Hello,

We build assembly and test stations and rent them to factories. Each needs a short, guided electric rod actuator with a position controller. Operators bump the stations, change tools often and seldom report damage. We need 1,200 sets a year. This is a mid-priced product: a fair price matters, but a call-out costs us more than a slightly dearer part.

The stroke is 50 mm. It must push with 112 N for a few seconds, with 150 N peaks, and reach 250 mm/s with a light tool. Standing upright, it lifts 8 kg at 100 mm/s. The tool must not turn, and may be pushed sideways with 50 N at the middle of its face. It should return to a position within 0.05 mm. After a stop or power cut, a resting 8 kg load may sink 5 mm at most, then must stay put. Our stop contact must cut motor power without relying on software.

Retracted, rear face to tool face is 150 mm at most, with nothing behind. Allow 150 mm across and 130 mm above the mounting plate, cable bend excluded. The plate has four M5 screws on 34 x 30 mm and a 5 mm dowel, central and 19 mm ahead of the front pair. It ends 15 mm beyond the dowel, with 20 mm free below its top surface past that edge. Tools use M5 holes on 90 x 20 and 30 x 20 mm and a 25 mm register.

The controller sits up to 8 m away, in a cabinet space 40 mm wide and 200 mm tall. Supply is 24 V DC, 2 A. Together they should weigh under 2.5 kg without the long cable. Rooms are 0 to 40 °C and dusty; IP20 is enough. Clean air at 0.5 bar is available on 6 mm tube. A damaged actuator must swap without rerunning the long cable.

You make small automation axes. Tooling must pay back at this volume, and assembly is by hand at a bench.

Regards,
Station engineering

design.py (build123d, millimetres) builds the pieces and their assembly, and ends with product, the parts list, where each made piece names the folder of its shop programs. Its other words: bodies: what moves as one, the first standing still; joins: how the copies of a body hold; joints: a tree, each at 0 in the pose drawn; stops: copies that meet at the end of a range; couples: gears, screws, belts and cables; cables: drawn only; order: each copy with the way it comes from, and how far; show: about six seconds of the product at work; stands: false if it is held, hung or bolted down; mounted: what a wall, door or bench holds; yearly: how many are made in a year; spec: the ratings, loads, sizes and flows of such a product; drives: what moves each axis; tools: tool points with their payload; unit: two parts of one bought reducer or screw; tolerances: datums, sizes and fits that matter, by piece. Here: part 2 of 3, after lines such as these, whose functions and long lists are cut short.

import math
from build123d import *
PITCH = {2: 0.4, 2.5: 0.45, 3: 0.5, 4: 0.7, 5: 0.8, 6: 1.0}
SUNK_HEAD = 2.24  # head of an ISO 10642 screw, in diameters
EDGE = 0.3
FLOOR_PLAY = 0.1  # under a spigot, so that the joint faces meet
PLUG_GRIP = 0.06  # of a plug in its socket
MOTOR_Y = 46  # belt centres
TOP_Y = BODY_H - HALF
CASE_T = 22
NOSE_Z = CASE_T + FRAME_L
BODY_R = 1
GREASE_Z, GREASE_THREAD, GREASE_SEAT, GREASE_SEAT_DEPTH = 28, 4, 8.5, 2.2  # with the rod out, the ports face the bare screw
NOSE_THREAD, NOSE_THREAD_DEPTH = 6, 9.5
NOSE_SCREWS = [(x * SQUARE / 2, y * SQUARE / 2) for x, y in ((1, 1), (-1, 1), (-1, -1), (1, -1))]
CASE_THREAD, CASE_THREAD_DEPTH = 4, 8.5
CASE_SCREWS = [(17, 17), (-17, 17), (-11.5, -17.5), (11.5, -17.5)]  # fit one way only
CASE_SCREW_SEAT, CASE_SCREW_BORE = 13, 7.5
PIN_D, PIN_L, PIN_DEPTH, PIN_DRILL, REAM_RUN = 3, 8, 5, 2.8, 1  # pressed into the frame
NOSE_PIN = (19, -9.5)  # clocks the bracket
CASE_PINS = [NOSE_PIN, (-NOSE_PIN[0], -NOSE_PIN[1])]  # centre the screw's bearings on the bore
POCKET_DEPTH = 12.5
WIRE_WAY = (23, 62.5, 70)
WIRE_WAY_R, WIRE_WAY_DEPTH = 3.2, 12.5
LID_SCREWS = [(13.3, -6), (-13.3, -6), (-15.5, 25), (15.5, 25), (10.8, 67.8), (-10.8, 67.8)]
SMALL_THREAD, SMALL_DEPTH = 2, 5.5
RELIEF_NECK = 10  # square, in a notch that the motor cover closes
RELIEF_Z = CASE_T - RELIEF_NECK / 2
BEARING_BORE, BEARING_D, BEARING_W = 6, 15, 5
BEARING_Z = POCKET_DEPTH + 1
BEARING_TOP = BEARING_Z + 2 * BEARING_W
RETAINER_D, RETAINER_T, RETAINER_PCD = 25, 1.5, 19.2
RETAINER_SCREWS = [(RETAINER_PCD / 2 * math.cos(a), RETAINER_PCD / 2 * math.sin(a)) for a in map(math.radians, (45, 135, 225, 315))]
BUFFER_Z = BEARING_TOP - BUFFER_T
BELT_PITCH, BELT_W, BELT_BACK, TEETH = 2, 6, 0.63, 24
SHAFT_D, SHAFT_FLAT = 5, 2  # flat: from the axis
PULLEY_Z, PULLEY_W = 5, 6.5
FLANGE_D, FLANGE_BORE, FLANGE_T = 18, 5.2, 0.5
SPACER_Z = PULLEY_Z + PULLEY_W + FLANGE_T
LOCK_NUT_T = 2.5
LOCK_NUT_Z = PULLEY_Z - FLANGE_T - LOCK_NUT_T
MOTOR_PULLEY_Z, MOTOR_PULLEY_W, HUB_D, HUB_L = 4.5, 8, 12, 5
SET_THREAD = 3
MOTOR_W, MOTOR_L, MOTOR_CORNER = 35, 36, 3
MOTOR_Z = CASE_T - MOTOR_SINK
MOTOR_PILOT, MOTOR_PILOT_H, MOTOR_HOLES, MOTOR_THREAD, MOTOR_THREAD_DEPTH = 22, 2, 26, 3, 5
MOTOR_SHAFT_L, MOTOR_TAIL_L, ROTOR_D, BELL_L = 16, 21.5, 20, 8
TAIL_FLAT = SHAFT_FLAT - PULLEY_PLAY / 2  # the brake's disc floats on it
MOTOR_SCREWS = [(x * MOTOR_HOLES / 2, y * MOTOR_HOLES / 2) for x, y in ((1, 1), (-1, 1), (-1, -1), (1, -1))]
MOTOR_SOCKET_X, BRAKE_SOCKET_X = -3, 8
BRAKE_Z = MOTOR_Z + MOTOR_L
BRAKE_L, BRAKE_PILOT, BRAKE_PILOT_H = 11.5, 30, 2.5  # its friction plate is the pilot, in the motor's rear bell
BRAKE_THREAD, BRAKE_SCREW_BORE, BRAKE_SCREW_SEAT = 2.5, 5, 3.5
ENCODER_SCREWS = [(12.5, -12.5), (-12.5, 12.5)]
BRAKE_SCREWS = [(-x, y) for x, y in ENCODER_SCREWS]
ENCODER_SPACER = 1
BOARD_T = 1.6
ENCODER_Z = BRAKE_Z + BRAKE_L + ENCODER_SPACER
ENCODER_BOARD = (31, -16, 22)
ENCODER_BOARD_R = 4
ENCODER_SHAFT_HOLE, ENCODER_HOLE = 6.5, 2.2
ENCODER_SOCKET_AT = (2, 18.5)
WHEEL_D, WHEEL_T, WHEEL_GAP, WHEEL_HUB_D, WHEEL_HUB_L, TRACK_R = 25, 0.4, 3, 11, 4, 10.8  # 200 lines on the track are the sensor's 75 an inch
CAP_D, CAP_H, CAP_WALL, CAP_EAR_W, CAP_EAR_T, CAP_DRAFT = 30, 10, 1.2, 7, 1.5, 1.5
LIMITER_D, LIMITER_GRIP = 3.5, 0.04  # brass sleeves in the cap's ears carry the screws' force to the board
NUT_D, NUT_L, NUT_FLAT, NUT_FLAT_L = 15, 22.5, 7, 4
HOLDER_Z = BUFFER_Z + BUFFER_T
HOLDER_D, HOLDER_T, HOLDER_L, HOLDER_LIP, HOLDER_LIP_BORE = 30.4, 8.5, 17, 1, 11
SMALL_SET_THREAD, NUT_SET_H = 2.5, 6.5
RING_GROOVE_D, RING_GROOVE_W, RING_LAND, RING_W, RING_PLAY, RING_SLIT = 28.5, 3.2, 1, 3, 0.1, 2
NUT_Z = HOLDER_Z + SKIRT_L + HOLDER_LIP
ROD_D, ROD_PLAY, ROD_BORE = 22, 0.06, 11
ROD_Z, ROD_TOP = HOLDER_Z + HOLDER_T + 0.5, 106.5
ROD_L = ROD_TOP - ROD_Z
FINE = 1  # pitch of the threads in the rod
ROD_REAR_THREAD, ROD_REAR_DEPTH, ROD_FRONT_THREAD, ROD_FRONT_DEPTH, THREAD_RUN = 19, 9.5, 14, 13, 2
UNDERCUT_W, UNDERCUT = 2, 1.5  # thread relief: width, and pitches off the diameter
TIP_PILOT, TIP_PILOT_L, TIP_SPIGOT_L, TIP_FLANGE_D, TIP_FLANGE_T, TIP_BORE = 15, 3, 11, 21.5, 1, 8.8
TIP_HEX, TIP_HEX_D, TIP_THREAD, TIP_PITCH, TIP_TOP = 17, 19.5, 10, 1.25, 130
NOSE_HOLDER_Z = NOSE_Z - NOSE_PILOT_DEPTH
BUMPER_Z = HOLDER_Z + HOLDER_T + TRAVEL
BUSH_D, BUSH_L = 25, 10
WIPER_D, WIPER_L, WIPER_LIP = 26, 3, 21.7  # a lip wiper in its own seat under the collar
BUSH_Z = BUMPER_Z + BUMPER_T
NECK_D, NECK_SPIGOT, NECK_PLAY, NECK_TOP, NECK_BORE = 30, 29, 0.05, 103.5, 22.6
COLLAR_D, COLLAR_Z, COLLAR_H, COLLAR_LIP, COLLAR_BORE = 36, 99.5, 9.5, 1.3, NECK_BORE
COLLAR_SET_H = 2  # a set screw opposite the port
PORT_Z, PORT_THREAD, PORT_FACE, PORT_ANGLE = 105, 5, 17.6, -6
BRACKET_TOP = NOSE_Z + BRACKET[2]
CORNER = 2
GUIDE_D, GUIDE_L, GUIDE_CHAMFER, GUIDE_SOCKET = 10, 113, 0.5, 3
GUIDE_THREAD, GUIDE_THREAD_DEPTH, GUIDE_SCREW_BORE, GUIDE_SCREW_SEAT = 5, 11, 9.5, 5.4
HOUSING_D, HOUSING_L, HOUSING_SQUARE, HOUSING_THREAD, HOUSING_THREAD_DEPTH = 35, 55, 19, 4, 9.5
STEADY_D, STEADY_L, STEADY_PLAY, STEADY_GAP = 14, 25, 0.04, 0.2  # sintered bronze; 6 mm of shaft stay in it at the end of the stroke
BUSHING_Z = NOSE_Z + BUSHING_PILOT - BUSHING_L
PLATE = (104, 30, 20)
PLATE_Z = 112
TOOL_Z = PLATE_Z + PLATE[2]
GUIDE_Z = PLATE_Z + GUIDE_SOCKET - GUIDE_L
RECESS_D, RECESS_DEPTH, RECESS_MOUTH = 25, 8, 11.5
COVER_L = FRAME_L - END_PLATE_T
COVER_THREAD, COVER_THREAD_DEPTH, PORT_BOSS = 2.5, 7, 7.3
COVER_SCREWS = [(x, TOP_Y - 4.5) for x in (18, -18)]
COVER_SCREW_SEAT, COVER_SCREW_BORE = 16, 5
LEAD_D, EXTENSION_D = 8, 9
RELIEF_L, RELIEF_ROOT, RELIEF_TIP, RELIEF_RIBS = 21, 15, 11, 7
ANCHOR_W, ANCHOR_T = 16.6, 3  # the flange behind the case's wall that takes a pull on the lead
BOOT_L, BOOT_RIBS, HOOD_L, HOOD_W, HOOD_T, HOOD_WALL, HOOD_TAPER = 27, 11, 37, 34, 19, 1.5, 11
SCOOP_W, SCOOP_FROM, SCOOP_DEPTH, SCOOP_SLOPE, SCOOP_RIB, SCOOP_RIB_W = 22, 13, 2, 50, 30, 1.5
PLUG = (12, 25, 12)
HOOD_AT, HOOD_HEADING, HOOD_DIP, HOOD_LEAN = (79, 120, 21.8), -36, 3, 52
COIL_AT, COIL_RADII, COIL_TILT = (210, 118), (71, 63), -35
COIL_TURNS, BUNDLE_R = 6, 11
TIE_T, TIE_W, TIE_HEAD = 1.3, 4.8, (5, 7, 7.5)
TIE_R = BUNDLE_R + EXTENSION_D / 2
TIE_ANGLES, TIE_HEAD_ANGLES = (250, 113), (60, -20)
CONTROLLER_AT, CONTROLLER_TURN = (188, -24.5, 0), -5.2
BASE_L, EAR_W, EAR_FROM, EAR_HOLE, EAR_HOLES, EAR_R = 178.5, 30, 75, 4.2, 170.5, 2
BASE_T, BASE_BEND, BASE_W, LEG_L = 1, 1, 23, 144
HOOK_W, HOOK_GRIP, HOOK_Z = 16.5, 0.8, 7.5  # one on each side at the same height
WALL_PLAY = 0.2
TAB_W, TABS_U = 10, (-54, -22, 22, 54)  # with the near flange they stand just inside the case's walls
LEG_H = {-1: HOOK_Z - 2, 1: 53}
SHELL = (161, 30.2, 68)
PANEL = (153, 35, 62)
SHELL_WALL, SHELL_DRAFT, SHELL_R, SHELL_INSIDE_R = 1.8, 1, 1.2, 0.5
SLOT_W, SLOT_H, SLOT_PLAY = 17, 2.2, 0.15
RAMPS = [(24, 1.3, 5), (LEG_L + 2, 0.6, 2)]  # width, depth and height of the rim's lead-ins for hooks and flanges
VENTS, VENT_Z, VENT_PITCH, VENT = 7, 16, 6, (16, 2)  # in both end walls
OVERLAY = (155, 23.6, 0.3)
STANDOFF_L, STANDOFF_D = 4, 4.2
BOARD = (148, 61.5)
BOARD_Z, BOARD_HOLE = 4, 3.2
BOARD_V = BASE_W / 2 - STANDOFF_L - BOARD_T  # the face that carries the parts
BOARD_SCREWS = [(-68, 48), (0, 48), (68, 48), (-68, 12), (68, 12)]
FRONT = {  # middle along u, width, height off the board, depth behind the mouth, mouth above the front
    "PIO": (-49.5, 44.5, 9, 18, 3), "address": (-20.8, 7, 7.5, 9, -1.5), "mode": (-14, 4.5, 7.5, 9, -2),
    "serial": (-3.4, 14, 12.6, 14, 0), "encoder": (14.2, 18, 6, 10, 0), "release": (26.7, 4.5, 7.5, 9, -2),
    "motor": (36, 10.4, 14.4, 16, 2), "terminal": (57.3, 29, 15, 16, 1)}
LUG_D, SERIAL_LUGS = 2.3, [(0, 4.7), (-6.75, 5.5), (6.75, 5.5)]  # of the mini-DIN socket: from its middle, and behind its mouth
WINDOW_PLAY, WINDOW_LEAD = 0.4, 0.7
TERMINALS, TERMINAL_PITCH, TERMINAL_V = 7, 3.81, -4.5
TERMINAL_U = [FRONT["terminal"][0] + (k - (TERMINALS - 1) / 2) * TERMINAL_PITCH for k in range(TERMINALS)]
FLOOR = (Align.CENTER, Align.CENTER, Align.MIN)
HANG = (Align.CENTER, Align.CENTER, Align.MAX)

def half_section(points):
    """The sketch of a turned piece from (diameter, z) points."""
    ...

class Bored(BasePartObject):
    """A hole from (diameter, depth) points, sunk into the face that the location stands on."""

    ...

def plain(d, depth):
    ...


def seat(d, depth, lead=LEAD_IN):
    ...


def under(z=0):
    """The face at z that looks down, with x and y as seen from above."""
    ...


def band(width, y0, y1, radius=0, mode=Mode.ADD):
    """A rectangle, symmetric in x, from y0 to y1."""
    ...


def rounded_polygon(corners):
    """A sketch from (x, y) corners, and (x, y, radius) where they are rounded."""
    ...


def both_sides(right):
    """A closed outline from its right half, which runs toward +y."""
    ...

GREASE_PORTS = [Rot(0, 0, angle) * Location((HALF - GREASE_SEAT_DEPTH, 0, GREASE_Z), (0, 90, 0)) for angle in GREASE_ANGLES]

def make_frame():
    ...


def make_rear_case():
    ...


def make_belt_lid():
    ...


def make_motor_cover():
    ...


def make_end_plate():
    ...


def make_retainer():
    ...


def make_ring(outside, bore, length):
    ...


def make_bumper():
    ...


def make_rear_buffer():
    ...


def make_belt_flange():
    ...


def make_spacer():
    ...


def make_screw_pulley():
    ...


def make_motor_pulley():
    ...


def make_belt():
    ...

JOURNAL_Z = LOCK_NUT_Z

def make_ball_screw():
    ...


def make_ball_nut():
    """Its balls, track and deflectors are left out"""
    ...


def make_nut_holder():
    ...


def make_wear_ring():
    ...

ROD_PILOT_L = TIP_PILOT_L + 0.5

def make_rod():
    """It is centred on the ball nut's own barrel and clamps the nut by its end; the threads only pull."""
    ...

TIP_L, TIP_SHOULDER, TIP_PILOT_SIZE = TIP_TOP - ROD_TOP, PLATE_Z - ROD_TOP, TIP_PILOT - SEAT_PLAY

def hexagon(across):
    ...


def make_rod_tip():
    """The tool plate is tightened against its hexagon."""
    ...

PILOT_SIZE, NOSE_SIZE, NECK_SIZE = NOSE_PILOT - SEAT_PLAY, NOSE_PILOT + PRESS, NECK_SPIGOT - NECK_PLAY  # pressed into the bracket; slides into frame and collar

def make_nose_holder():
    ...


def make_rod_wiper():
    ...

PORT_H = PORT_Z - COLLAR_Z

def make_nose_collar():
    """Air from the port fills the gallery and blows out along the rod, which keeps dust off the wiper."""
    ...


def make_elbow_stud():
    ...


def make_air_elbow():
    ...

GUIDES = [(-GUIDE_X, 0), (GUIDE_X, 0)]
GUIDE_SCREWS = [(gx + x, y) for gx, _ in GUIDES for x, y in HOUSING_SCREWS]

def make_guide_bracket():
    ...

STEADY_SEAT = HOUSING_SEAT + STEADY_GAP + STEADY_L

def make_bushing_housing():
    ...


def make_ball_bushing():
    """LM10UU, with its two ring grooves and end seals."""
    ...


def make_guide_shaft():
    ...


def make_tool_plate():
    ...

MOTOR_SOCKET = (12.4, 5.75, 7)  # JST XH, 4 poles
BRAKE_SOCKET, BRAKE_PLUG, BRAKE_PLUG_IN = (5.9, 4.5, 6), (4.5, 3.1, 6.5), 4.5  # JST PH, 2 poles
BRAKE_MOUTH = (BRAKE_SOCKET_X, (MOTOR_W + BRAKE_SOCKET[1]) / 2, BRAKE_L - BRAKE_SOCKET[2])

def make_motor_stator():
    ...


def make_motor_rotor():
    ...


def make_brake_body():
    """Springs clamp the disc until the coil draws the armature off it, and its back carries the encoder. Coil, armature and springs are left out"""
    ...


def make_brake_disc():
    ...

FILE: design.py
def make_plug(width, thick, length, ways, pitch, rows=1):
    """A crimp housing, from its nose at z = 0 to the wire side."""
    with BuildPart() as plug:
        Box(width + PLUG_GRIP, thick, length, align=FLOOR)
        chamfer(plug.edges().group_by(Axis.Z)[0], EDGE)
        with Locations((0, 0, length)), GridLocations(pitch, pitch, ways, rows):
            Box(0.7 * pitch, 0.7 * pitch, length / 3, align=HANG, mode=Mode.SUBTRACT)
    return plug.part


ENCODER_SOCKET = (10.8, 4.2, 4)


def make_encoder_socket():
    with BuildPart() as socket:
        Box(*ENCODER_SOCKET, align=FLOOR)
        with Locations((0, 0, 1)):
            Box(ENCODER_SOCKET[0] - 2, ENCODER_SOCKET[1] - 1.4, ENCODER_SOCKET[2], align=FLOOR, mode=Mode.SUBTRACT)
    return socket.part


def make_encoder_board():
    with BuildPart() as board:
        with BuildSketch():
            band(*ENCODER_BOARD, ENCODER_BOARD_R)
            Circle(ENCODER_SHAFT_HOLE / 2, mode=Mode.SUBTRACT)
            with Locations(ENCODER_SCREWS):
                Circle(ENCODER_HOLE / 2, mode=Mode.SUBTRACT)
        extrude(amount=BOARD_T)
    return board.part


def make_code_wheel():
    with BuildPart() as wheel:
        Cylinder(WHEEL_D / 2, WHEEL_T, align=FLOOR)
        Cylinder(WHEEL_HUB_D / 2, WHEEL_HUB_L, align=FLOOR)
        with Locations((0, 0, WHEEL_HUB_L)):
            Bored(plain(SHAFT_D, WHEEL_HUB_L))
        with Locations(Location((WHEEL_HUB_D / 2, 0, (WHEEL_HUB_L + WHEEL_T) / 2), (0, 90, 0))):
            Bored(plain(SMALL_THREAD, WHEEL_HUB_D / 2 - 1))
    return wheel.part


def make_encoder_cap():
    with BuildPart() as cap:
        with BuildSketch():
            Circle(CAP_D / 2)
        extrude(amount=CAP_H, taper=CAP_DRAFT)
        fillet(cap.edges().group_by(Axis.Z)[-1], CAP_WALL + 0.6)
        with BuildSketch():
            SlotCenterPoint((0, 0), ENCODER_SCREWS[0], CAP_EAR_W)
        extrude(amount=CAP_EAR_T)
        with BuildPart(mode=Mode.SUBTRACT) as room:
            with BuildSketch():
                Circle(CAP_D / 2 - CAP_WALL)
            extrude(amount=CAP_H - CAP_WALL, taper=CAP_DRAFT)
            fillet(room.edges().group_by(Axis.Z)[-1], 0.6)
        with Locations([(x, y, CAP_EAR_T) for x, y in ENCODER_SCREWS]):
            Bored(plain(LIMITER_D - LIMITER_GRIP, CAP_EAR_T))
    return cap.part


# ---- Lead
def ribbed(d0, d1, z0, z1, ribs, depth=0.8):
    """A cone of ribs, as (diameter, z) points."""
    step, points = (z1 - z0) / ribs, []
    for k in range(ribs):
        d, z = d0 + (d1 - d0) * k / (ribs - 1), z0 + k * step
        points += [(d - 2 * depth, z), (d - 2 * depth, z + 0.35 * step), (d, z + 0.35 * step), (d, z + step)]
    return points


CASE_WALL = TOP_Y - WIRE_WAY[2]


def make_strain_relief():
    """Its z runs along the lead and its +y to the floor of the notch; the anchor is open toward the motor, where the cores turn up."""
    with BuildPart() as relief:
        revolve(half_section([(0, 0), (RELIEF_ROOT, 0), (RELIEF_ROOT, 2), *ribbed(RELIEF_ROOT - 0.5, RELIEF_TIP, 2, RELIEF_L, RELIEF_RIBS, 0.6), (0, RELIEF_L)]), Axis.Z)
        Box(RELIEF_NECK, RELIEF_NECK, CASE_WALL, align=HANG)
        with BuildSketch(Plane.XY.offset(-CASE_WALL)):
            band(ANCHOR_W, -RELIEF_NECK / 2, WIRE_WAY_DEPTH - RELIEF_NECK / 2 - FLOOR_PLAY)
            band(LEAD_D, -RELIEF_NECK, 0, mode=Mode.SUBTRACT)
        extrude(amount=-ANCHOR_T)
        Cylinder(LEAD_D / 2, 2 * RELIEF_L, mode=Mode.SUBTRACT)
    return relief.part


def hood_outline(wall):
    half, neck = HOOD_W / 2 - wall, HOOD_T / 2 - wall
    return [(BOOT_L + wall, -neck), (BOOT_L + HOOD_TAPER, -half, 3), (BOOT_L + HOOD_L + 2 * wall, -half, 4), (BOOT_L + HOOD_L + 2 * wall, half, 4), (BOOT_L + HOOD_TAPER, half, 3), (BOOT_L + wall, neck)]


def make_plug_hood():
    """The lead enters at the origin and runs along +x; the hood covers both halves of the connector."""
    with BuildPart() as hood:
        extrude(rounded_polygon(hood_outline(0)), HOOD_T / 2, both=True)
        chamfer(hood.faces().sort_by(Axis.Z)[-1].edges() + hood.faces().sort_by(Axis.Z)[0].edges(), 1)
        revolve(Rot(0, 90, 0) * half_section([(0, 0), *ribbed(RELIEF_TIP + 0.5, HOOD_T - 2, 0, BOOT_L, BOOT_RIBS, 0.6), (0, BOOT_L)]), Axis.X)
        extrude(rounded_polygon(hood_outline(HOOD_WALL + 1)), HOOD_T / 2 - HOOD_WALL - 2, both=True, mode=Mode.SUBTRACT)
        Cylinder(LEAD_D / 2, BOOT_L + HOOD_TAPER, rotation=(0, 90, 0), align=FLOOR, mode=Mode.SUBTRACT)
        with BuildPart(mode=Mode.PRIVATE) as scoop:
            with BuildSketch(Plane.XY.offset(HOOD_T / 2)):
                with Locations((BOOT_L + SCOOP_FROM + HOOD_L / 2, 0)):
                    SlotOverall(HOOD_L, SCOOP_W)
            extrude(amount=-SCOOP_DEPTH, taper=SCOOP_SLOPE)
            with Locations((BOOT_L + SCOOP_RIB, 0, 0)):
                Box(SCOOP_RIB_W, HOOD_W, 2 * HOOD_T, mode=Mode.SUBTRACT)
        add([scoop.part, scoop.part.mirror(Plane.XY)], mode=Mode.SUBTRACT)
    return hood.part


def make_cable_tie():
    """Closed round the bundle, with its head toward +x and its tail cut off."""
    with BuildPart() as tie:
        Cylinder(TIE_R + TIE_T, TIE_W)
        with Locations((TIE_R + TIE_HEAD[0] / 2, 0, 0)):
            Box(*TIE_HEAD)
        with Locations((TIE_R + TIE_HEAD[0], 0, 0)):
            Box(TIE_T, TIE_T, TIE_W)
        Cylinder(TIE_R, TIE_HEAD[2], mode=Mode.SUBTRACT)
    return tie.part


def make_lead_connector():
    with BuildPart() as connector:
        Box(PLUG[0], HOOD_W - 2 * HOOD_WALL - 2, HOOD_T - 2 * HOOD_WALL - 4, align=(Align.MIN, Align.CENTER, Align.CENTER))
        with Locations((PLUG[0], 0, 0)):
            Box(PLUG[0] / 2, PLUG[1], PLUG[2] - 3, align=(Align.MAX, Align.CENTER, Align.CENTER), mode=Mode.SUBTRACT)
    return connector.part


# ---- Controller
def wall_v(z):
    """The inside of the case's side panel at that height."""
    return PANEL[1] / 2 - SHELL_WALL - (z - BASE_T) * math.tan(math.radians(SHELL_DRAFT))


HOOK_TIP = round(wall_v(HOOK_Z) + HOOK_GRIP, 1)
FLANGE_TIP = round(wall_v(HOOK_Z + BASE_T) - WALL_PLAY, 1)
LANCE_V, LANCE_Z = (BASE_W - BASE_T) / 2, HOOK_Z + BASE_T / 2  # the root of the tabs, in the middle of the sheet
LANCES = [*((u, TAB_W, FLANGE_TIP) for u in TABS_U), (0, HOOK_W, HOOK_TIP)]
RELIEF_V = BASE_W / 2 - BASE_T - BASE_BEND - 1
BASE_FLOOR = [(s * u, *rest) for s, run in ((1, 1), (-1, -1)) for u, *rest in
              [(LEG_L / 2, -RELIEF_V - 1), (LEG_L / 2, -RELIEF_V), (EAR_FROM, -RELIEF_V), (EAR_FROM, -EAR_W / 2), (BASE_L / 2, -EAR_W / 2, EAR_R),
               (BASE_L / 2, EAR_W / 2, EAR_R), (EAR_FROM, EAR_W / 2), (EAR_FROM, RELIEF_V), (LEG_L / 2, RELIEF_V), (LEG_L / 2, RELIEF_V + 1)][::run]]


def make_controller_base():
    """Two ears, a tall leg that carries the board, a flange and lanced tabs that locate the case's rim, and on each side a hook that it snaps over."""
    out, inside, big = BASE_W / 2, BASE_W / 2 - BASE_T, BASE_BEND + BASE_T
    with BuildPart() as base:
        extrude(rounded_polygon(BASE_FLOOR), BASE_T)
        for side in (1, -1):
            leg = [(side * RELIEF_V, 0), (side * out, 0, big), (side * out, LEG_H[side]), (side * inside, LEG_H[side]), (side * inside, BASE_T, BASE_BEND), (side * RELIEF_V, BASE_T)]
            extrude(Plane.YZ * rounded_polygon(leg), LEG_L / 2, both=True)
        for width, reach in ((LEG_L, FLANGE_TIP), (HOOK_W, HOOK_TIP)):
            flange = [(-out, LEG_H[-1]), (-out, HOOK_Z, BASE_BEND), (-reach, HOOK_Z), (-reach, HOOK_Z + BASE_T), (-inside, HOOK_Z + BASE_T, big), (-inside, LEG_H[-1])]
            extrude(Plane.YZ * rounded_polygon(flange), width / 2, both=True)
        for u, width, reach in LANCES:
            with Locations((u, inside, LANCE_Z)):
                Box(width, BASE_T, reach - LANCE_V, align=(Align.CENTER, Align.MIN, Align.MIN), mode=Mode.SUBTRACT)
                Box(width, reach - inside, BASE_T, align=(Align.CENTER, Align.MIN, Align.CENTER))
        with Locations([(s * EAR_HOLES / 2, 0, BASE_T) for s in (1, -1)]):
            Bored(plain(EAR_HOLE, BASE_T))
        with Locations([Location((u, BASE_W / 2, z), (-90, 0, 0)) for u, z in BOARD_SCREWS]):
            Bored(plain(STANDOFF_D, BASE_T))
    return base.part


def window(names):
    """The opening in the front for these neighbouring sockets and switches."""
    edges = [FRONT[names[0]][0] - FRONT[names[0]][1] / 2 - WINDOW_PLAY]
    for a, b in zip(names, names[1:]):
        edges.append(FRONT[a][0] + FRONT[a][1] / 2 + WINDOW_PLAY if FRONT[a][2] > FRONT[b][2] else FRONT[b][0] - FRONT[b][1] / 2 - WINDOW_PLAY)
    edges.append(FRONT[names[-1]][0] + FRONT[names[-1]][1] / 2 + WINDOW_PLAY)
    steps = [(round(u, 2), round(BOARD_V - FRONT[n][2] - WINDOW_PLAY, 2)) for n, u0, u1 in zip(names, edges, edges[1:]) for u in (u0, u1)]
    steps = [p for p in steps if steps.count(p) == 1]
    return [*steps, (steps[-1][0], BOARD_V + WINDOW_PLAY), (steps[0][0], BOARD_V + WINDOW_PLAY)]


WINDOWS = [window(["PIO"]), window(list(FRONT)[1:])]


def shell_block(wall):
    """The outside of the case, or with a wall the room in it."""
    with BuildPart() as block:
        for length, width, height in (SHELL, PANEL):
            with BuildPart() as step:
                with BuildSketch(Plane.XY.offset(BASE_T)):
                    Rectangle(length - 2 * wall, width - 2 * wall)
                extrude(amount=height - wall - BASE_T, taper=SHELL_DRAFT)
                fillet(step.edges() - step.edges().group_by(Axis.Z)[0], SHELL_INSIDE_R if wall else SHELL_R)
        flats = block.faces().filter_by(GeomType.PLANE)
        sides = [flats.filter_by(lambda f: s * f.normal_at().Y > 0.99).sort_by(Axis.Y)[0 if s > 0 else -1] for s in (1, -1)]
        fillet([e for side in sides for e in side.edges() if abs(e.center().X) < PANEL[0] / 2 - wall + 0.1 and 2 * BASE_T < e.center().Z < PANEL[2] - wall + 0.1], wall or SHELL_INSIDE_R)
    return block.part


def side_openings():
    """The slots for the hooks and the vents, by the direction that they open to: (middle, size)."""
    slots = {(0, s, 0): [((0, s * PANEL[1] / 2, HOOK_Z - SLOT_PLAY + SLOT_H / 2), (SLOT_W, 8, SLOT_H))] for s in (1, -1)}
    vents = {(s, 0, 0): [((s * SHELL[0] / 2, 0, VENT_Z + k * VENT_PITCH), (8, *VENT)) for k in range(VENTS)] for s in (1, -1)}
    return slots | vents


def lead_ins():
    """Ramps in the rim for hooks and flanges, and a chamfer under each window for the sockets."""
    rim, ceiling = wall_v(BASE_T), SHELL[2] - SHELL_WALL
    with BuildPart() as leads:
        for width, depth, height in RAMPS:
            ramp = both_sides([(rim + depth, BASE_T), (wall_v(BASE_T + height), BASE_T + height), (rim - 1, BASE_T + height + 1)])
            extrude(Plane.YZ * rounded_polygon(ramp), width / 2, both=True)
        for corners in WINDOWS:
            opening = rounded_polygon(corners)
            mouth = offset(opening, WINDOW_LEAD, kind=Kind.INTERSECTION, mode=Mode.PRIVATE)
            loft([Plane.XY.offset(ceiling) * mouth, Plane.XY.offset(ceiling + WINDOW_LEAD) * opening], ruled=True)
    return leads.part


def make_controller_case():
    with BuildPart() as case:
        add(shell_block(0))
        add(shell_block(SHELL_WALL), mode=Mode.SUBTRACT)
        for corners in WINDOWS:
            extrude(Plane.XY.offset(SHELL[2]) * rounded_polygon(corners), SHELL_WALL, dir=(0, 0, -1), mode=Mode.SUBTRACT)
        for openings in side_openings().values():
            for middle, size in openings:
                with Locations(middle):
                    Box(*size, mode=Mode.SUBTRACT)
        add(lead_ins(), mode=Mode.SUBTRACT)
    return case.part


def make_front_overlay():
    with BuildPart() as overlay:
        with BuildSketch():
            RectangleRounded(*OVERLAY[:2], BODY_R)
            for corners in WINDOWS:
                add(rounded_polygon(corners), mode=Mode.SUBTRACT)
        extrude(amount=OVERLAY[2])
    return overlay.part


def make_controller_board():
    with BuildPart() as board:
        with BuildSketch():
            band(BOARD[0], BOARD_Z, BOARD_Z + BOARD[1], CORNER)
            with Locations(BOARD_SCREWS):
                Circle(BOARD_HOLE / 2, mode=Mode.SUBTRACT)
            with Locations([(FRONT["serial"][0] + u, SHELL[2] + FRONT["serial"][4] - back) for u, back in SERIAL_LUGS]):
                Circle(LUG_D / 2, mode=Mode.SUBTRACT)
        extrude(amount=BOARD_T)
    return board.part


def socket_body(name):
    """A right-angle part at the board's edge: its mouth at z = 0, the board at y = 0."""
    _, width, height, depth, _ = FRONT[name]
    Box(width, height, depth, align=(Align.CENTER, Align.MAX, Align.MAX))
    return width, height, depth


LATCH_U, LATCH_FOOT = 20.2, (2.6, 4, 6)


def make_pio_header():
    with BuildPart() as header:
        _, height, _ = socket_body("PIO")
        with Locations((0, -height / 2, 0)):
            Box(30, height - 2.4, 6, align=HANG, mode=Mode.SUBTRACT)
            with Locations((0, -height / 2, 0)):
                Box(3.5, 3, 5, align=HANG, mode=Mode.SUBTRACT)
            with Locations((0, 0, -6)), GridLocations(1.27, 2.54, 20, 2):
                Box(0.4, 0.4, 4.5, align=FLOOR)
        for s in (1, -1):
            post = [(s * 15.5, 0), (s * 18.5, 0), (s * 18.5, 3), (s * 17.5, 4), (s * 15.5, 4)]
            extrude(Plane.XZ.offset(height / 2) * rounded_polygon(post), height / 2 - 0.6, both=True)
        with Locations([(s * LATCH_U, -height / 2, 0) for s in (1, -1)]):
            Box(*LATCH_FOOT, align=HANG, mode=Mode.SUBTRACT)
    return header.part


def make_header_latch():
    """Swung open."""
    half = LATCH_FOOT[0] / 2
    with BuildPart() as latch:
        Box(LATCH_FOOT[0], LATCH_FOOT[1] + PLUG_GRIP, LATCH_FOOT[2], align=HANG)
        extrude(Plane.XZ * rounded_polygon([(-half, 0), (half, 0), (7, 6.5), (7, 8.5), (2.5, 8.5), (3, 5.5)]), LATCH_FOOT[1] / 2, both=True)
    return latch.part


def make_address_switch():
    with BuildPart() as switch:
        _, height, _ = socket_body("address")
        with Locations((0, -height / 2, 0)):
            Cylinder(2.2, 0.8, align=FLOOR)
            with Locations((0, 0, 0.8)):
                Box(3, 0.7, 0.8, align=HANG, mode=Mode.SUBTRACT)
    return switch.part


def make_slide_switch():
    with BuildPart() as switch:
        _, height, _ = socket_body("mode")
        with Locations((0, -height / 2 - 0.8, 0)):
            Box(2.8, 3, 3.5, align=FLOOR)
    return switch.part


def make_serial_socket():
    """Mini-DIN, 8 pins."""
    with BuildPart() as socket:
        _, height, _ = socket_body("serial")
        with BuildSketch():
            with Locations((0, -height / 2)):
                Circle(5.1)
                Circle(4.2, mode=Mode.SUBTRACT)
                with Locations([(x, 2.1) for x in (-2.2, 0, 2.2)] + [(x, 0) for x in (-2.6, -0.6, 2.6)] + [(x, -2.1) for x in (-1.3, 1.3)]):
                    Circle(0.6)
                with Locations((0, -4.7)):
                    Rectangle(2.2, 2)
        extrude(amount=-7, mode=Mode.SUBTRACT)
    return socket.part


def make_shrouded_socket(name):
    with BuildPart() as socket:
        width, height, depth = socket_body(name)
        with Locations((0, -height / 2, 0)):
            Box(width - 1.6, height - 1.6, depth / 2, align=HANG, mode=Mode.SUBTRACT)
    return socket.part


LEVER = (3.2, 2.4, 3)
LEVER_V = -7.8


def make_terminal_block():
    with BuildPart() as block:
        socket_body("terminal")
        with Locations([(u - FRONT["terminal"][0], TERMINAL_V - BOARD_V, 0) for u in TERMINAL_U]):
            Bored(seat(2, 9))
        with Locations([(u - FRONT["terminal"][0], LEVER_V - BOARD_V, 0) for u in TERMINAL_U]):
            Box(LEVER[0], LEVER[1] - 0.6, LEVER[2] / 2, align=HANG, mode=Mode.SUBTRACT)
    return block.part


def make_terminal_lever():
    with BuildPart() as lever:
        Box(LEVER[0], LEVER[1] - 0.6, LEVER[2] / 2, align=HANG)
        Box(LEVER[0], LEVER[1], LEVER[2] / 2, align=FLOOR)
        with Locations((0, 0, LEVER[2] / 2)):
            Box(LEVER[0] - 0.8, 0.6, 0.5, align=HANG, mode=Mode.SUBTRACT)
    return lever.part


# ---- Standard parts
CAP_HEAD = {2.5: (4.5, 2), 3: (5.5, 2.5), 4: (7, 3), 5: (8.5, 4), 6: (10, 5)}  # ISO 4762: head, key
SMALL_KEY = {2: 1.3, 2.5: 1.5, 3: 2, 4: 2.5}


def shank(d, length):
    return [(0, -length), (0.8 * d, -length), (d, 0.1 * d - length)]


def key_socket(across, z, depth):
    with BuildSketch(Plane.XY.offset(z)) as socket:
        RegularPolygon(across / 2, 6, major_radius=False)
    extrude(socket.sketch, -depth, mode=Mode.SUBTRACT)


def make_cap_screw(d, length):
    head, key = CAP_HEAD[d]
    with BuildPart() as screw:
        revolve(half_section([*shank(d, length), (d, 0), (head, 0), (head, 0.9 * d), (head - 0.16 * d, d), (0, d)]), Axis.Z)
        key_socket(key, d, 0.55 * d)
    return screw.part


def make_sunk_screw(d, length):
    with BuildPart() as screw:
        revolve(half_section([*shank(d, length), (d, -0.62 * d), (SUNK_HEAD * d, 0), (0, 0)]), Axis.Z)
        key_socket(SMALL_KEY[d], 0, 0.44 * d)
    return screw.part


def cross_recess(d, head, z, depth):
    with Locations((0, 0, z)), PolarLocations(0, 2, 0, 180):
        Box(0.5 * head, 0.2 * d, depth, align=HANG, mode=Mode.SUBTRACT)


def make_cross_sunk_screw(d, length, head):
    with BuildPart() as screw:
        revolve(half_section([*shank(d, length), (d, -0.62 * d), (head, (head - SUNK_HEAD * d) / 2), (head, 0), (0, 0)]), Axis.Z)
        cross_recess(d, head, 0, 0.5 * d)
    return screw.part


def make_round_head_screw(d, length, head, height, cross=False):
    with BuildPart() as screw:
        revolve(half_section([*shank(d, length), (d, 0), (head, 0), (head, (0.45 if cross else 0.15) * height), (0.8 * head, 0.75 * height), (0.55 * head, height), (0, height)]), Axis.Z)
        if cross:
            cross_recess(d, head, height, 0.6 * height)
        else:
            key_socket(SMALL_KEY[d], height, 0.6 * height)
    return screw.part


def make_set_screw(d, length):
    with BuildPart() as screw:
        revolve(half_section([*shank(d, length), (d, 0), (0, 0)]), Axis.Z)
        key_socket(d / 2, 0, 0.5 * d)
    return screw.part


def make_dowel():
    with BuildPart() as dowel:
        Cylinder(PIN_D / 2, PIN_L, align=FLOOR)
        chamfer(dowel.edges().filter_by(GeomType.CIRCLE), EDGE)
    return dowel.part


def make_thin_nut(d, across, thick):
    with BuildPart() as nut:
        extrude(hexagon(across), thick)
        revolve(half_section([(d, 0), (across, 0), (1.2 * across, 0.25 * thick), (1.2 * across, 0.75 * thick), (across, thick), (d, thick)]), Axis.Z, mode=Mode.INTERSECT)
    return nut.part


# ---- Places
CONTROLLER = Location(CONTROLLER_AT, (0, 0, CONTROLLER_TURN))
MOTOR = Location((0, MOTOR_Y, MOTOR_Z))
BRAKE = Location((0, MOTOR_Y, BRAKE_Z))
IN_BRAKE_SOCKET = BRAKE * Pos(BRAKE_MOUTH) * under(BRAKE_PLUG_IN)(0, 0)
ENCODER = Location((0, MOTOR_Y, ENCODER_Z))
COLLAR = Location((0, 0, COLLAR_Z), (0, 0, PORT_ANGLE))
PORT = COLLAR * Location((0, -PORT_FACE, PORT_H), (90, 0, 0))
HOOD = Pos(HOOD_AT) * Rot(0, 0, HOOD_HEADING) * Rot(0, HOOD_DIP, 0) * Rot(HOOD_LEAN, 0, 0)
COIL = Location((*COIL_AT, TIE_R + TIE_T), (0, 0, COIL_TILT))
PLUG_X = BOOT_L + HOOD_TAPER + 4


def front(name):
    return CONTROLLER * Pos(FRONT[name][0], BOARD_V, SHELL[2] + FRONT[name][4])


def in_socket(name):
    return front(name) * Pos(0, -FRONT[name][2] / 2, -FRONT[name][3] / 2)


def coil_frame(angle):
    """On the middle line of the coiled bundle: x outward, y up."""
    c, s = math.cos(math.radians(angle)), math.sin(math.radians(angle))
    outward = Vector(COIL_RADII[1] * c, COIL_RADII[0] * s, 0).normalized()
    return COIL * Plane((COIL_RADII[0] * c, COIL_RADII[1] * s, 0), x_dir=outward, z_dir=outward.cross(Vector(0, 0, 1))).location


def coil_point(run):
    """The cable after so many degrees from the first tie; each turn lies in the next place of the bundle, which spreads between the ties."""
    angle = TIE_ANGLES[0] + run
    lay = math.radians(10 - 360 / (COIL_TURNS + 1) * run / 360)
    slack = min(abs((angle - tie + 180) % 360 - 180) for tie in TIE_ANGLES)
    spread = 1 + 0.45 * math.sin(math.radians(min(slack * 1.45, 90))) ** 2
    return (coil_frame(angle) * Pos(BUNDLE_R * spread * math.cos(lay), BUNDLE_R * math.sin(lay), 0)).position


def on(place, *point):
    return (place * Pos(*point)).position

def cable(d, finish, points, start=None, end=None):
    """A cable on the body through these points, heading at each from the one before to the next."""
    points = [Vector(p) for p in points]
    ways = [(b - p).normalized() + (p - a).normalized() for a, p, b in zip(points, points[1:], points[2:])]
    ways = [Vector(start) if start else points[1] - points[0], *ways, Vector(end) if end else points[-1] - points[-2]]
    return {"d": d, "finish": finish, "through": [["body", [round(v, 2) for v in p], [round(v, 3) for v in w.normalized()]] for p, w in zip(points, ways)]}


if __name__ == "__main__":
    small_screw, dowel, spacer, flange = make_sunk_screw(SMALL_THREAD, 6), make_dowel(), make_spacer(), make_belt_flange()
    grease_screw, limiter, tie = make_round_head_screw(GREASE_THREAD, 4, 7.6, 2.2), make_ring(LIMITER_D, ENCODER_HOLE, CAP_EAR_T), make_cable_tie()
    outer_ring, inner_ring = make_ring(BEARING_D, 9, BEARING_W), make_ring(8.9, BEARING_BORE, BEARING_W)
    case_screw, nose_screw, motor_screw = make_cap_screw(CASE_THREAD, 16), make_cap_screw(NOSE_THREAD, 16), make_cap_screw(MOTOR_THREAD, 12)
    cover_screw, plate_screw = make_cap_screw(COVER_THREAD, 12), make_cross_sunk_screw(COVER_THREAD, 8, 4.7)
    housing_screw, shaft_screw, brake_screw = make_sunk_screw(HOUSING_THREAD, 16), make_cap_screw(GUIDE_THREAD, 20), make_cap_screw(BRAKE_THREAD, 12)
    encoder_screw, board_screw = make_round_head_screw(SMALL_THREAD, 8, 4, 1.6, True), make_round_head_screw(3, 5, 5.6, 2.4, True)
    washer, encoder_spacer, standoff = make_ring(7, 3.2, 0.5), make_ring(5, 2.2, ENCODER_SPACER), make_ring(STANDOFF_D, 3, STANDOFF_L)
    housing, bushing, steady, shaft = make_bushing_housing(), make_ball_bushing(), make_ring(STEADY_D, GUIDE_D + STEADY_PLAY, STEADY_L), make_guide_shaft()
    slide_switch, lever, latch = make_slide_switch(), make_terminal_lever(), make_header_latch()
    bearings = (BEARING_Z, BEARING_Z + BEARING_W)
    wheel_z = BOARD_T + WHEEL_GAP
    assembly = Compound(children=[
        Location((0, 0, CASE_T)) * make_frame(),  # Frame-1
        Location((0, 0, 0)) * make_rear_case(),  # Rear case-1
        *[under(CASE_SCREW_SEAT)(x, y) * case_screw for x, y in CASE_SCREWS],  # Case screw
        Location((0, 0, 0)) * make_belt_lid(),  # Belt lid-1
        *[under()(x, y) * small_screw for x, y in LID_SCREWS],  # Lid screw
        *[place * dowel for place in (*(under(CASE_T + PIN_DEPTH)(x, y) for x, y in CASE_PINS), Pos(*NOSE_PIN, NOSE_Z - PIN_DEPTH))],  # Dowel
        *[Pos(0, 0, CASE_T) * port * grease_screw for port in GREASE_PORTS],  # Grease port screw
        Location((0, 0, CASE_T)) * make_motor_cover(),  # Motor cover-1
        *[under(COVER_SCREW_SEAT)(x, y) * cover_screw for x, y in COVER_SCREWS],  # Cover screw
        Location((0, 0, CASE_T + COVER_L)) * make_end_plate(),  # End plate-1
        *[Location((x, y, NOSE_Z)) * plate_screw for x, y in COVER_SCREWS],  # End plate screw
        *[Location((0, 0, z)) * outer_ring for z in bearings],  # Bearing outer ring
        *[Location((0, 0, z)) * inner_ring for z in bearings],  # Bearing inner ring
        Location((0, 0, BEARING_TOP)) * make_retainer(),  # Bearing retainer-1
        *[Location((x, y, BEARING_TOP + RETAINER_T)) * small_screw for x, y in RETAINER_SCREWS],  # Retainer screw
        Location((0, 0, BUFFER_Z)) * make_rear_buffer(),  # Rear buffer-1
        Location((0, 0, BUMPER_Z)) * make_bumper(),  # Bumper-1
        Location((0, 0, 0)) * make_ball_screw(),  # Ball screw-1
        *[Location((0, 0, z)) * spacer for z in (SPACER_Z, BEARING_TOP)],  # Bearing spacer
        *[Location((0, 0, z)) * flange for z in (PULLEY_Z + PULLEY_W, PULLEY_Z - FLANGE_T)],  # Belt flange
        Location((0, 0, PULLEY_Z)) * make_screw_pulley(),  # Screw pulley-1
        Location((0, 0, LOCK_NUT_Z)) * make_thin_nut(SHAFT_D, 8, LOCK_NUT_T),  # Lock nut-1
        Location((0, 0, PULLEY_Z + (PULLEY_W - BELT_W) / 2)) * make_belt(),  # Belt-1
        MOTOR * make_motor_stator(),  # Motor stator-1
        MOTOR * make_motor_rotor(),  # Motor rotor-1
        *[under(POCKET_DEPTH)(x, MOTOR_Y + y) * washer for x, y in MOTOR_SCREWS],  # Motor washer
        *[under(POCKET_DEPTH - 0.5)(x, MOTOR_Y + y) * motor_screw for x, y in MOTOR_SCREWS],  # Motor screw
        Location((0, MOTOR_Y, MOTOR_PULLEY_Z)) * make_motor_pulley(),  # Motor pulley-1
        Location((SHAFT_FLAT + 4, MOTOR_Y, MOTOR_PULLEY_Z + MOTOR_PULLEY_W + HUB_L / 2), (0, 90, 0)) * make_set_screw(SET_THREAD, 4),  # Pulley set screw-1
        MOTOR * Location((MOTOR_SOCKET_X, (MOTOR_W + MOTOR_SOCKET[1]) / 2, MOTOR_L - BELL_L + MOTOR_SOCKET[2] - 1.5), (180, 0, 0)) * make_plug(MOTOR_SOCKET[0] - 2, MOTOR_SOCKET[1] - 1.4, 7.5, 4, 2.5),  # Winding plug-1
        BRAKE * make_brake_body(),  # Brake body-1
        BRAKE * make_brake_disc(),  # Brake disc-1
        *[BRAKE * Pos(x, y, BRAKE_L - BRAKE_SCREW_SEAT) * brake_screw for x, y in BRAKE_SCREWS],  # Brake screw
        IN_BRAKE_SOCKET * make_plug(*BRAKE_PLUG, 2, 2),  # Brake plug-1
        *[ENCODER * Pos(x, y, -ENCODER_SPACER) * encoder_spacer for x, y in ENCODER_SCREWS],  # Encoder spacer
        ENCODER * make_encoder_board(),  # Encoder board-1
        ENCODER * Pos(*ENCODER_SOCKET_AT, BOARD_T) * make_encoder_socket(),  # Encoder board socket-1
        ENCODER * Pos(*ENCODER_SOCKET_AT, BOARD_T + 1) * make_plug(ENCODER_SOCKET[0] - 2, ENCODER_SOCKET[1] - 1.4, 5, 6, 1.25),  # Encoder board plug-1
        ENCODER * Pos(0, 0, wheel_z) * make_code_wheel(),  # Encoder disc-1
        ENCODER * Location((TAIL_FLAT + 3, 0, wheel_z + (WHEEL_HUB_L + WHEEL_T) / 2), (0, 90, 0)) * make_set_screw(SMALL_THREAD, 3),  # Disc set screw-1
        ENCODER * Pos(0, 0, BOARD_T) * make_encoder_cap(),  # Encoder cap-1
        *[ENCODER * Pos(x, y, BOARD_T) * limiter for x, y in ENCODER_SCREWS],  # Cap sleeve
        *[ENCODER * Pos(x, y, BOARD_T + CAP_EAR_T) * encoder_screw for x, y in ENCODER_SCREWS],  # Encoder screw
        Location((0, 0, NUT_Z)) * make_ball_nut(),  # Ball nut-1
        Location((0, 0, HOLDER_Z)) * make_nut_holder(),  # Nut holder-1
        Location((NUT_FLAT + 6, 0, HOLDER_Z + NUT_SET_H), (0, 90, 0)) * make_set_screw(SMALL_SET_THREAD, 6),  # Nut set screw-1
        Location((0, 0, HOLDER_Z + RING_LAND + (RING_GROOVE_W - RING_W) / 2)) * make_wear_ring(),  # Wear ring-1
        Location((0, 0, ROD_Z)) * make_rod(),  # Rod-1
        Location((0, 0, ROD_TOP)) * make_rod_tip(),  # Rod tip-1
        Location((0, 0, NOSE_HOLDER_Z)) * make_nose_holder(),  # Nose holder-1
        Location((0, 0, BUSH_Z)) * make_ring(BUSH_D, ROD_D, BUSH_L),  # Rod bush-1
        Location((0, 0, NECK_TOP - WIPER_L)) * make_rod_wiper(),  # Rod wiper-1
        COLLAR * make_nose_collar(),  # Nose collar-1
        COLLAR * Location((0, NECK_SIZE / 2 + 3, COLLAR_SET_H), (-90, 0, 0)) * make_set_screw(SMALL_SET_THREAD, 3),  # Collar set screw-1
        PORT * make_elbow_stud(),  # Air elbow stud-1
        PORT * make_air_elbow(),  # Air elbow-1
        Location((0, 0, NOSE_Z)) * make_guide_bracket(),  # Guide bracket-1
        *[Location((x, y, BRACKET_TOP)) * nose_screw for x, y in NOSE_SCREWS],  # Bracket screw
        *[Location((x, y, NOSE_Z - HOUSING_L)) * housing for x, y in GUIDES],  # Bushing housing
        *[Location((x, y, BRACKET_TOP)) * housing_screw for x, y in GUIDE_SCREWS],  # Housing screw
        *[Location((x, y, BUSHING_Z)) * bushing for x, y in GUIDES],  # Ball bushing
        *[Location((x, y, NOSE_Z - STEADY_SEAT)) * steady for x, y in GUIDES],  # Steady bush
        *[Location((x, y, GUIDE_Z)) * shaft for x, y in GUIDES],  # Guide shaft
        Location((0, 0, PLATE_Z)) * make_tool_plate(),  # Tool plate-1
        *[Location((x, y, TOOL_Z - GUIDE_SCREW_SEAT)) * shaft_screw for x, y in GUIDES],  # Shaft screw
        Location((0, TOP_Y, RELIEF_Z), (-90, 0, 0)) * make_strain_relief(),  # Strain relief-1
        HOOD * make_plug_hood(),  # Plug hood-1
        HOOD * Pos(PLUG_X, 0, 0) * make_lead_connector(),  # Lead connector-1
        HOOD * Location((PLUG_X + PLUG[0] / 2, 0, 0), (0, 90, 90)) * make_plug(PLUG[1], PLUG[2] - 3, 14, 9, 2.5, 2),  # Extension plug-1
        *[coil_frame(angle) * Rot(0, 0, head) * tie for angle, head in zip(TIE_ANGLES, TIE_HEAD_ANGLES)],  # Cable tie
        CONTROLLER * make_controller_base(),  # Controller base-1
        *[CONTROLLER * Location((u, BASE_W / 2, z), (90, 0, 0)) * standoff for u, z in BOARD_SCREWS],  # Standoff
        CONTROLLER * Location((0, BOARD_V + BOARD_T, 0), (90, 0, 0)) * make_controller_board(),  # Controller board-1
        *[CONTROLLER * Location((u, BOARD_V, z), (90, 0, 0)) * board_screw for u, z in BOARD_SCREWS],  # Board screw
        front("PIO") * make_pio_header(),  # PIO header-1
        front("address") * make_address_switch(),  # Address switch-1
        *[front(name) * slide_switch for name in ("mode", "release")],  # Slide switch
        front("serial") * make_serial_socket(),  # Serial socket-1
        front("encoder") * make_shrouded_socket("encoder"),  # Encoder socket-1
        front("motor") * make_shrouded_socket("motor"),  # Motor socket-1
        front("terminal") * make_terminal_block(),  # Terminal block-1
        *[CONTROLLER * Pos(u, LEVER_V, SHELL[2] + FRONT["terminal"][4]) * lever for u in TERMINAL_U],  # Terminal lever
        CONTROLLER * make_controller_case(),  # Controller case-1
        CONTROLLER * Pos(0, 0, SHELL[2]) * make_front_overlay(),  # Front overlay-1
        *[front("PIO") * Location((s * LATCH_U, -FRONT["PIO"][2] / 2, 0), (0, 0, 90 - s * 90)) * latch for s in (1, -1)],  # Header latch
        in_socket("encoder") * make_plug(FRONT["encoder"][1] - 1.6, FRONT["encoder"][2] - 1.6, 9, 8, 2, 2),  # Encoder plug-1
        in_socket("motor") * make_plug(FRONT["motor"][1] - 1.6, FRONT["motor"][2] - 1.6, 14, 3, 2.5, 2),  # Motor plug-1
    ])


def made(name, material, finish, **more):
    return {name: {"folder": name.lower().replace(" ", "_"), "material": material, "finish": finish, **more}}


def bought(name, what, **more):
    return {name: {"bought": what, **more}}


def thread(male, d, pitch, start, end):
    return {"male": male, "d": d, "pitch": pitch, "from": list(start), "to": list(end)}


def along_z(male, d, pitch, z0, z1):
    return thread(male, d, pitch, (0, 0, z0), (0, 0, z1))


def fit(d, z, grade):
    return {"at": [d / 2, 0, z], "size": grade}


def copies(name, count):
    return [f"{name}-{k + 1}" for k in range(count)]


def put(names, way=None, travel=None, **more):
    step = {"put": [names] if isinstance(names, str) else names, **more}
    return step | {"from": [round(v, 4) for v in way], "travel": travel} if way else step


def way_on(place, *way):
    return tuple(on(place, *way) - place.position)


def at_front(*points):
    return [on(CONTROLLER, *p) for p in points]


UP, DOWN, RIGHT = (0, 0, 1), (0, 0, -1), (1, 0, 0)
BOARD_SIDE, HOOD_WAY = way_on(CONTROLLER, 0, -1, 0), way_on(HOOD, 1, 0, 0)
ALU, ANODISED = "aluminium 6061-T6", "anodised aluminium"
BALL_SCREW = "ball screw 8 x 5, rolled, C10, with plain nut 15 x 22.5 and machined journal"
STEPPER = "stepper motor 35 mm NEMA 14, 1.8 deg, two-phase, 2 A, 0.9 ohm, 1.2 mH, 0.2 N m, double shaft"
HOLDING_BRAKE = "spring-applied holding brake 35 x 35 x 14, enclosed, 0.14 N m, 24 V 3.6 W, bore 5 with flat"
THRUST_BEARING = "angular contact ball bearing 719/6, 6 x 15 x 5, 25 deg, of a pair matched face to face for light preload"
ELBOW = "push-in air elbow M5 to 6 mm tube"
TERMINAL = "spring-clamp terminal block, 7 poles, 3.81 mm, 8 A"
BOARD_PARTS = ["PIO header-1", "Address switch-1", "Slide switch-1", "Slide switch-2", "Serial socket-1", "Encoder socket-1", "Motor socket-1"]

# Supply: 24 V DC, 2 A, from the machine's power supply to terminals 24V and 0V; fuse F1 3 A on the controller board.
# Rail 24 V logic: behind F1 and D1; feeds the 5 V converter. Rail 5 V, 0.35 A: encoder, serial port and the 3.3 V regulator. Rail 3.3 V, 0.2 A: processor, receivers and output optocouplers.
# Rail 24 V motor, 1.8 A: relay K1 -> terminal MPO -> link -> terminal MPI -> soft start Q1 -> H-bridges U5 and U6; above 28 V a chopper burns what the motor feeds back.
# Stop: 24 V -> the machine's stop button -> S1 -> fuse F2 -> the pendant's stop button, or without a pendant K2's contacts -> S2 -> link -> EMG -> D6 -> coils of K1 and the brake.
# An open loop drops K1 and shuts Q1, so that either one cuts the motor rail, and it takes the current off the brake, which sets.
# Motor, 1.8 A rms a phase at most: U5 and U6 -> motor socket -> motor plug -> four cores, 0.5 mm2 in the extension cable and 0.3 in the lead -> winding plug.
# Encoder, 5 V, A and B as RS-422 pairs: encoder board -> its plug -> six cores of 0.2 mm2 in lead and extension cable -> encoder plug -> receiver U7.
# Brake, 24 V, 0.15 A: stop loop -> motor socket -> motor plug -> two cores, 0.5 mm2 in the extension cable and 0.2 in the lead -> brake plug, and back through Q4.
# The processor turns Q4 on only while the motor holds the load, or while the brake release switch is on.
# Two more wires at the encoder plug are left spare
# There is no fan or limit switch, and no wire moves with the rod.
WIRE_Y = MOTOR_Y + (MOTOR_W + MOTOR_SOCKET[1]) / 2
BYPASS_Y = 69.6  # the encoder's cores pass between its board and the cover
SLEEVE_START, SLEEVE_STEP, FORK = coil_point(COIL_TURNS * 360 + 5), Vector(171, 53, 34), Vector(196, 33, 36)
SLEEVE_WAY = FORK - SLEEVE_START
TIE_RUN = (TIE_ANGLES[1] - TIE_ANGLES[0]) % 360
COIL_RUNS = [360 * turn + start + span * (k + 1) / steps for turn in range(COIL_TURNS) for start, span, steps in ((0, TIE_RUN, 7), (TIE_RUN, 360 - TIE_RUN, 5)) for k in range(steps)]
ENCODER_FAN, MOTOR_FAN = (25, 11, 84), (44, 10, 84)
ENCODER_MOUTH_V, MOTOR_MOUTH_V = (BOARD_V - FRONT[name][2] / 2 for name in ("encoder", "motor"))
TERMINAL_TOP = SHELL[2] + FRONT["terminal"][4]
MARKER_TOPS = [(u - 1 + 0.5 * k, 0.5, TERMINAL_TOP + 19) for k, u in enumerate(TERMINAL_U)]


def terminal_wire(k):
    return [(TERMINAL_U[k], TERMINAL_V, TERMINAL_TOP - 8), (TERMINAL_U[k], TERMINAL_V, TERMINAL_TOP + 2), MARKER_TOPS[k]]


def terminal_link(a, b, rise):
    return cable(1.2, "brown plastic", at_front(*terminal_wire(a), ((MARKER_TOPS[a][0] + MARKER_TOPS[b][0]) / 2, 5, TERMINAL_TOP + 19 + rise), *terminal_wire(b)[::-1]), UP, DOWN)


CABLES = [
    cable(LEAD_D, "black rubber", [(0, TOP_Y + 2, RELIEF_Z), (0, TOP_Y + RELIEF_L, RELIEF_Z), (6, 114, 15), (23, 132, 23), (42, 140, 25), (61, 133, 23.5), on(HOOD, 0, 0, 0), on(HOOD, PLUG_X, 0, 0)], (0, 1, 0), HOOD_WAY),
    cable(LEAD_D + 0.6, "white plastic", [on(HOOD, -9, 0, 0), on(HOOD, -0.5, 0, 0)]),
    cable(3, "black rubber", [(-1.5, TOP_Y + 1.5, RELIEF_Z - 1.5), (-2, WIRE_Y + 1.4, RELIEF_Z + 0.4), (-2.3, WIRE_Y, RELIEF_Z + 6), (-6, WIRE_Y, CASE_T + 13),
                              (MOTOR_SOCKET_X, WIRE_Y, BRAKE_Z - BELL_L - 2)], (0, -1, 0), UP),  # the motor's four cores as one slack bundle
    cable(1.6, "grey plastic", [(1.5, TOP_Y + 1.5, RELIEF_Z - 1.5), (2, WIRE_Y + 1.4, RELIEF_Z + 0.4), (2.5, WIRE_Y, RELIEF_Z + 6), (13, WIRE_Y + 1, CASE_T + 13), (7, BYPASS_Y - 0.5, CASE_T + 25), (12, BYPASS_Y, ENCODER_Z - 8),
                                (12, BYPASS_Y, ENCODER_Z + 2), (12, BYPASS_Y, ENCODER_Z + 6.5), (6.5, WIRE_Y + 0.5, ENCODER_Z + 12.5), on(ENCODER, *ENCODER_SOCKET_AT, BOARD_T + 6)], (0, -1, 0), DOWN),  # the encoder's six, likewise
    cable(1.6, "yellow plastic", [(0.4, TOP_Y + 1.5, RELIEF_Z + 1), (0.4, WIRE_Y + 1.8, RELIEF_Z + 3.3), (0.5, WIRE_Y - 0.5, RELIEF_Z + 9), (10, WIRE_Y - 1, CASE_T + 23),
                                  on(IN_BRAKE_SOCKET, 0, 0, BRAKE_PLUG[2])], (0, -1, 0), UP),  # the brake's two, likewise
    cable(EXTENSION_D, "black rubber", [on(HOOD, PLUG_X + PLUG[0] / 2 + 14, 0, 0), *map(coil_point, COIL_RUNS), SLEEVE_START], HOOD_WAY),  # under 3 m of the 10 m that it has
    cable(EXTENSION_D + 4.5, "black rubber", [SLEEVE_START, SLEEVE_STEP], end=SLEEVE_WAY),
    cable(EXTENSION_D + 3, "black rubber", [SLEEVE_STEP, FORK], SLEEVE_WAY),
    cable(8, "black rubber", at_front(ENCODER_FAN, Vector(ENCODER_FAN) + (5, 2, -0.5))),
    cable(6, "black rubber", [FORK, (232, 14, 40), (252, 0, 58), *at_front((48, 20, 78), ENCODER_FAN)]),
    cable(6, "black rubber", [FORK, (228, 24, 32), (264, 12, 44), *at_front((70, 20, 70), MOTOR_FAN)]),
    *[cable(1.1, f"{colour} plastic", at_front((FRONT["encoder"][0] + 2 * k - 7, ENCODER_MOUTH_V, SHELL[2] + 4), ENCODER_FAN), UP, (1, 0.6, 0.2))
      for k, colour in enumerate(("white", "pink", "orange", "orange", "brown", "grey", "white", "yellow"))],
    *[cable(1.7, f"{colour} plastic", at_front((FRONT["motor"][0] + 2.5 * (k % 3 - 1), MOTOR_MOUTH_V + 2.5 * (k // 3 - 0.5), SHELL[2] + 8), MOTOR_FAN), UP, (1, 0.8, 0))
      for k, colour in enumerate(("brown", "green", "black", "red", "yellow", "white"))],
    *[cable(3.6, "white plastic", at_front(*terminal_wire(k)[1:])) for k in range(TERMINALS)],
    terminal_link(1, 6, 9),  # S2 to EMG
    terminal_link(2, 3, 6),  # MPI to MPO
    # S1, 24V and 0V: the tails to the machine's stop button and supply end free
    cable(1.2, "brown plastic", at_front(*terminal_wire(0), (52, 14, 102), (68, 37, 112)), UP),
    cable(1.2, "brown plastic", at_front(*terminal_wire(4), (70, 5, 97), (80, 5, 100)), UP),
    cable(1.2, "black plastic", at_front(*terminal_wire(5), (76, 2, 91), (87, 0, 85)), UP),
]

product = {
    "name": "Guided electric rod actuator robot axis with position controller",
    "yearly": 1200,
    "pieces": {
        **made("Frame", "aluminium 6063-T6", ANODISED),
        **made("Rear case", ALU, "#8a8a88 anodised aluminium"),
        **made("Belt lid", "aluminium 5052-H32", ANODISED),
        **made("Motor cover", "aluminium 6063-T6", ANODISED),
        **made("End plate", "aluminium 5052-H32", ANODISED),
        **made("Bearing retainer", "stainless spring steel 301", "stainless steel"),
        **made("Rear buffer", "TPU", "black rubber"),
        **made("Bumper", "TPU", "black rubber"),
        **made("Bearing spacer", "stainless steel 303", "stainless steel"),
        **made("Belt flange", "stainless steel 304", "stainless steel"),
        **made("Screw pulley", ALU, "aluminium"),
        **made("Motor pulley", ALU, "aluminium"),
        **made("Encoder board", "FR4", "green plastic"),
        **made("Encoder cap", "PBT-GF30", "black plastic"),
        **made("Nut holder", ALU, "aluminium", threads=[along_z(True, ROD_REAR_THREAD, FINE, HOLDER_T + UNDERCUT_W, HOLDER_L)]),
        **made("Wear ring", "acetal (POM)", "white plastic", flexible=True),
        **made("Rod", ALU, "#77736a anodised aluminium", threads=[along_z(False, ROD_REAR_THREAD, FINE, 0, ROD_REAR_DEPTH), along_z(False, ROD_FRONT_THREAD, FINE, ROD_L - ROD_PILOT_L, ROD_L - ROD_FRONT_DEPTH)]),
        **made("Rod tip", "stainless steel 303", "stainless steel", threads=[along_z(True, ROD_FRONT_THREAD, FINE, -TIP_PILOT_L - UNDERCUT_W, -TIP_SPIGOT_L), along_z(True, TIP_THREAD, TIP_PITCH, TIP_SHOULDER + UNDERCUT_W, TIP_L)]),
        **made("Nose holder", ALU, ANODISED),
        **made("Nose collar", "brass C360", "nickel"),
        **made("Guide bracket", ALU, ANODISED),
        **made("Bushing housing", ALU, "polished aluminium"),  # bright from the lathe and clear anodised
        **made("Guide shaft", "hardened shaft steel", "steel"),
        **made("Tool plate", ALU, ANODISED, threads=[along_z(False, TIP_THREAD, TIP_PITCH, 0, PLATE[2] - RECESS_DEPTH)]),
        **made("Controller base", "steel DC01", "#eeeee4 paint"),
        **made("Controller board", "FR4", "green plastic"),
        **made("Controller case", "PC-ABS V0", "#ece9ee plastic"),
        **made("Front overlay", "PET", "#3f6f66 plastic"),
        **bought("Ball screw", BALL_SCREW, material="steel", finish="steel", grams=33, threads=[along_z(True, SHAFT_D, 0.5, JOURNAL_Z, PULLEY_Z)]),
        **bought("Ball nut", BALL_SCREW, material="steel", finish="steel", grams=21),
        **bought("Motor stator", STEPPER, material="steel", finish="blackened steel", grams=160,
                 threads=[*[thread(False, MOTOR_THREAD, PITCH[MOTOR_THREAD], (x, y, 0), (x, y, MOTOR_THREAD_DEPTH)) for x, y in MOTOR_SCREWS],
                          *[thread(False, BRAKE_THREAD, PITCH[BRAKE_THREAD], (x, y, MOTOR_L), (x, y, MOTOR_L - MOTOR_THREAD_DEPTH)) for x, y in BRAKE_SCREWS]]),
        **bought("Motor rotor", STEPPER, material="steel", finish="steel", grams=48),
        **bought("Brake body", HOLDING_BRAKE, material="steel", finish="zinc steel", grams=80,
                 threads=[thread(False, SMALL_THREAD, PITCH[SMALL_THREAD], (x, y, BRAKE_L), (x, y, BRAKE_L - MOTOR_THREAD_DEPTH)) for x, y in ENCODER_SCREWS]),
        **bought("Brake disc", HOLDING_BRAKE, material="steel", finish="blackened steel", grams=5),
        **bought("Encoder disc", "reflective encoder disc on hub, 200 lines, 800 counts a turn, bore 5", material="aluminium", finish="chrome", grams=1.5,
                 threads=[thread(False, SMALL_THREAD, PITCH[SMALL_THREAD], (WHEEL_HUB_D / 2, 0, (WHEEL_HUB_L + WHEEL_T) / 2), (SHAFT_D / 2, 0, (WHEEL_HUB_L + WHEEL_T) / 2))]),
        **bought("Belt", "toothed belt GT2, 2 mm pitch, 6 wide, 140 long, glass cord", material="rubber", finish="black rubber", grams=1.2),
        **bought("Bearing outer ring", THRUST_BEARING, material="steel", finish="steel", grams=2.7),
        **bought("Bearing inner ring", THRUST_BEARING, material="steel", finish="steel", grams=1.2),
        **bought("Ball bushing", "linear ball bushing LM10UU, 10 x 19 x 29, sealed", material="steel", finish="steel", grams=30),
        **bought("Steady bush", "oil-filled sintered bronze bush 10 x 14 x 25", material="bronze", finish="bronze", grams=13),
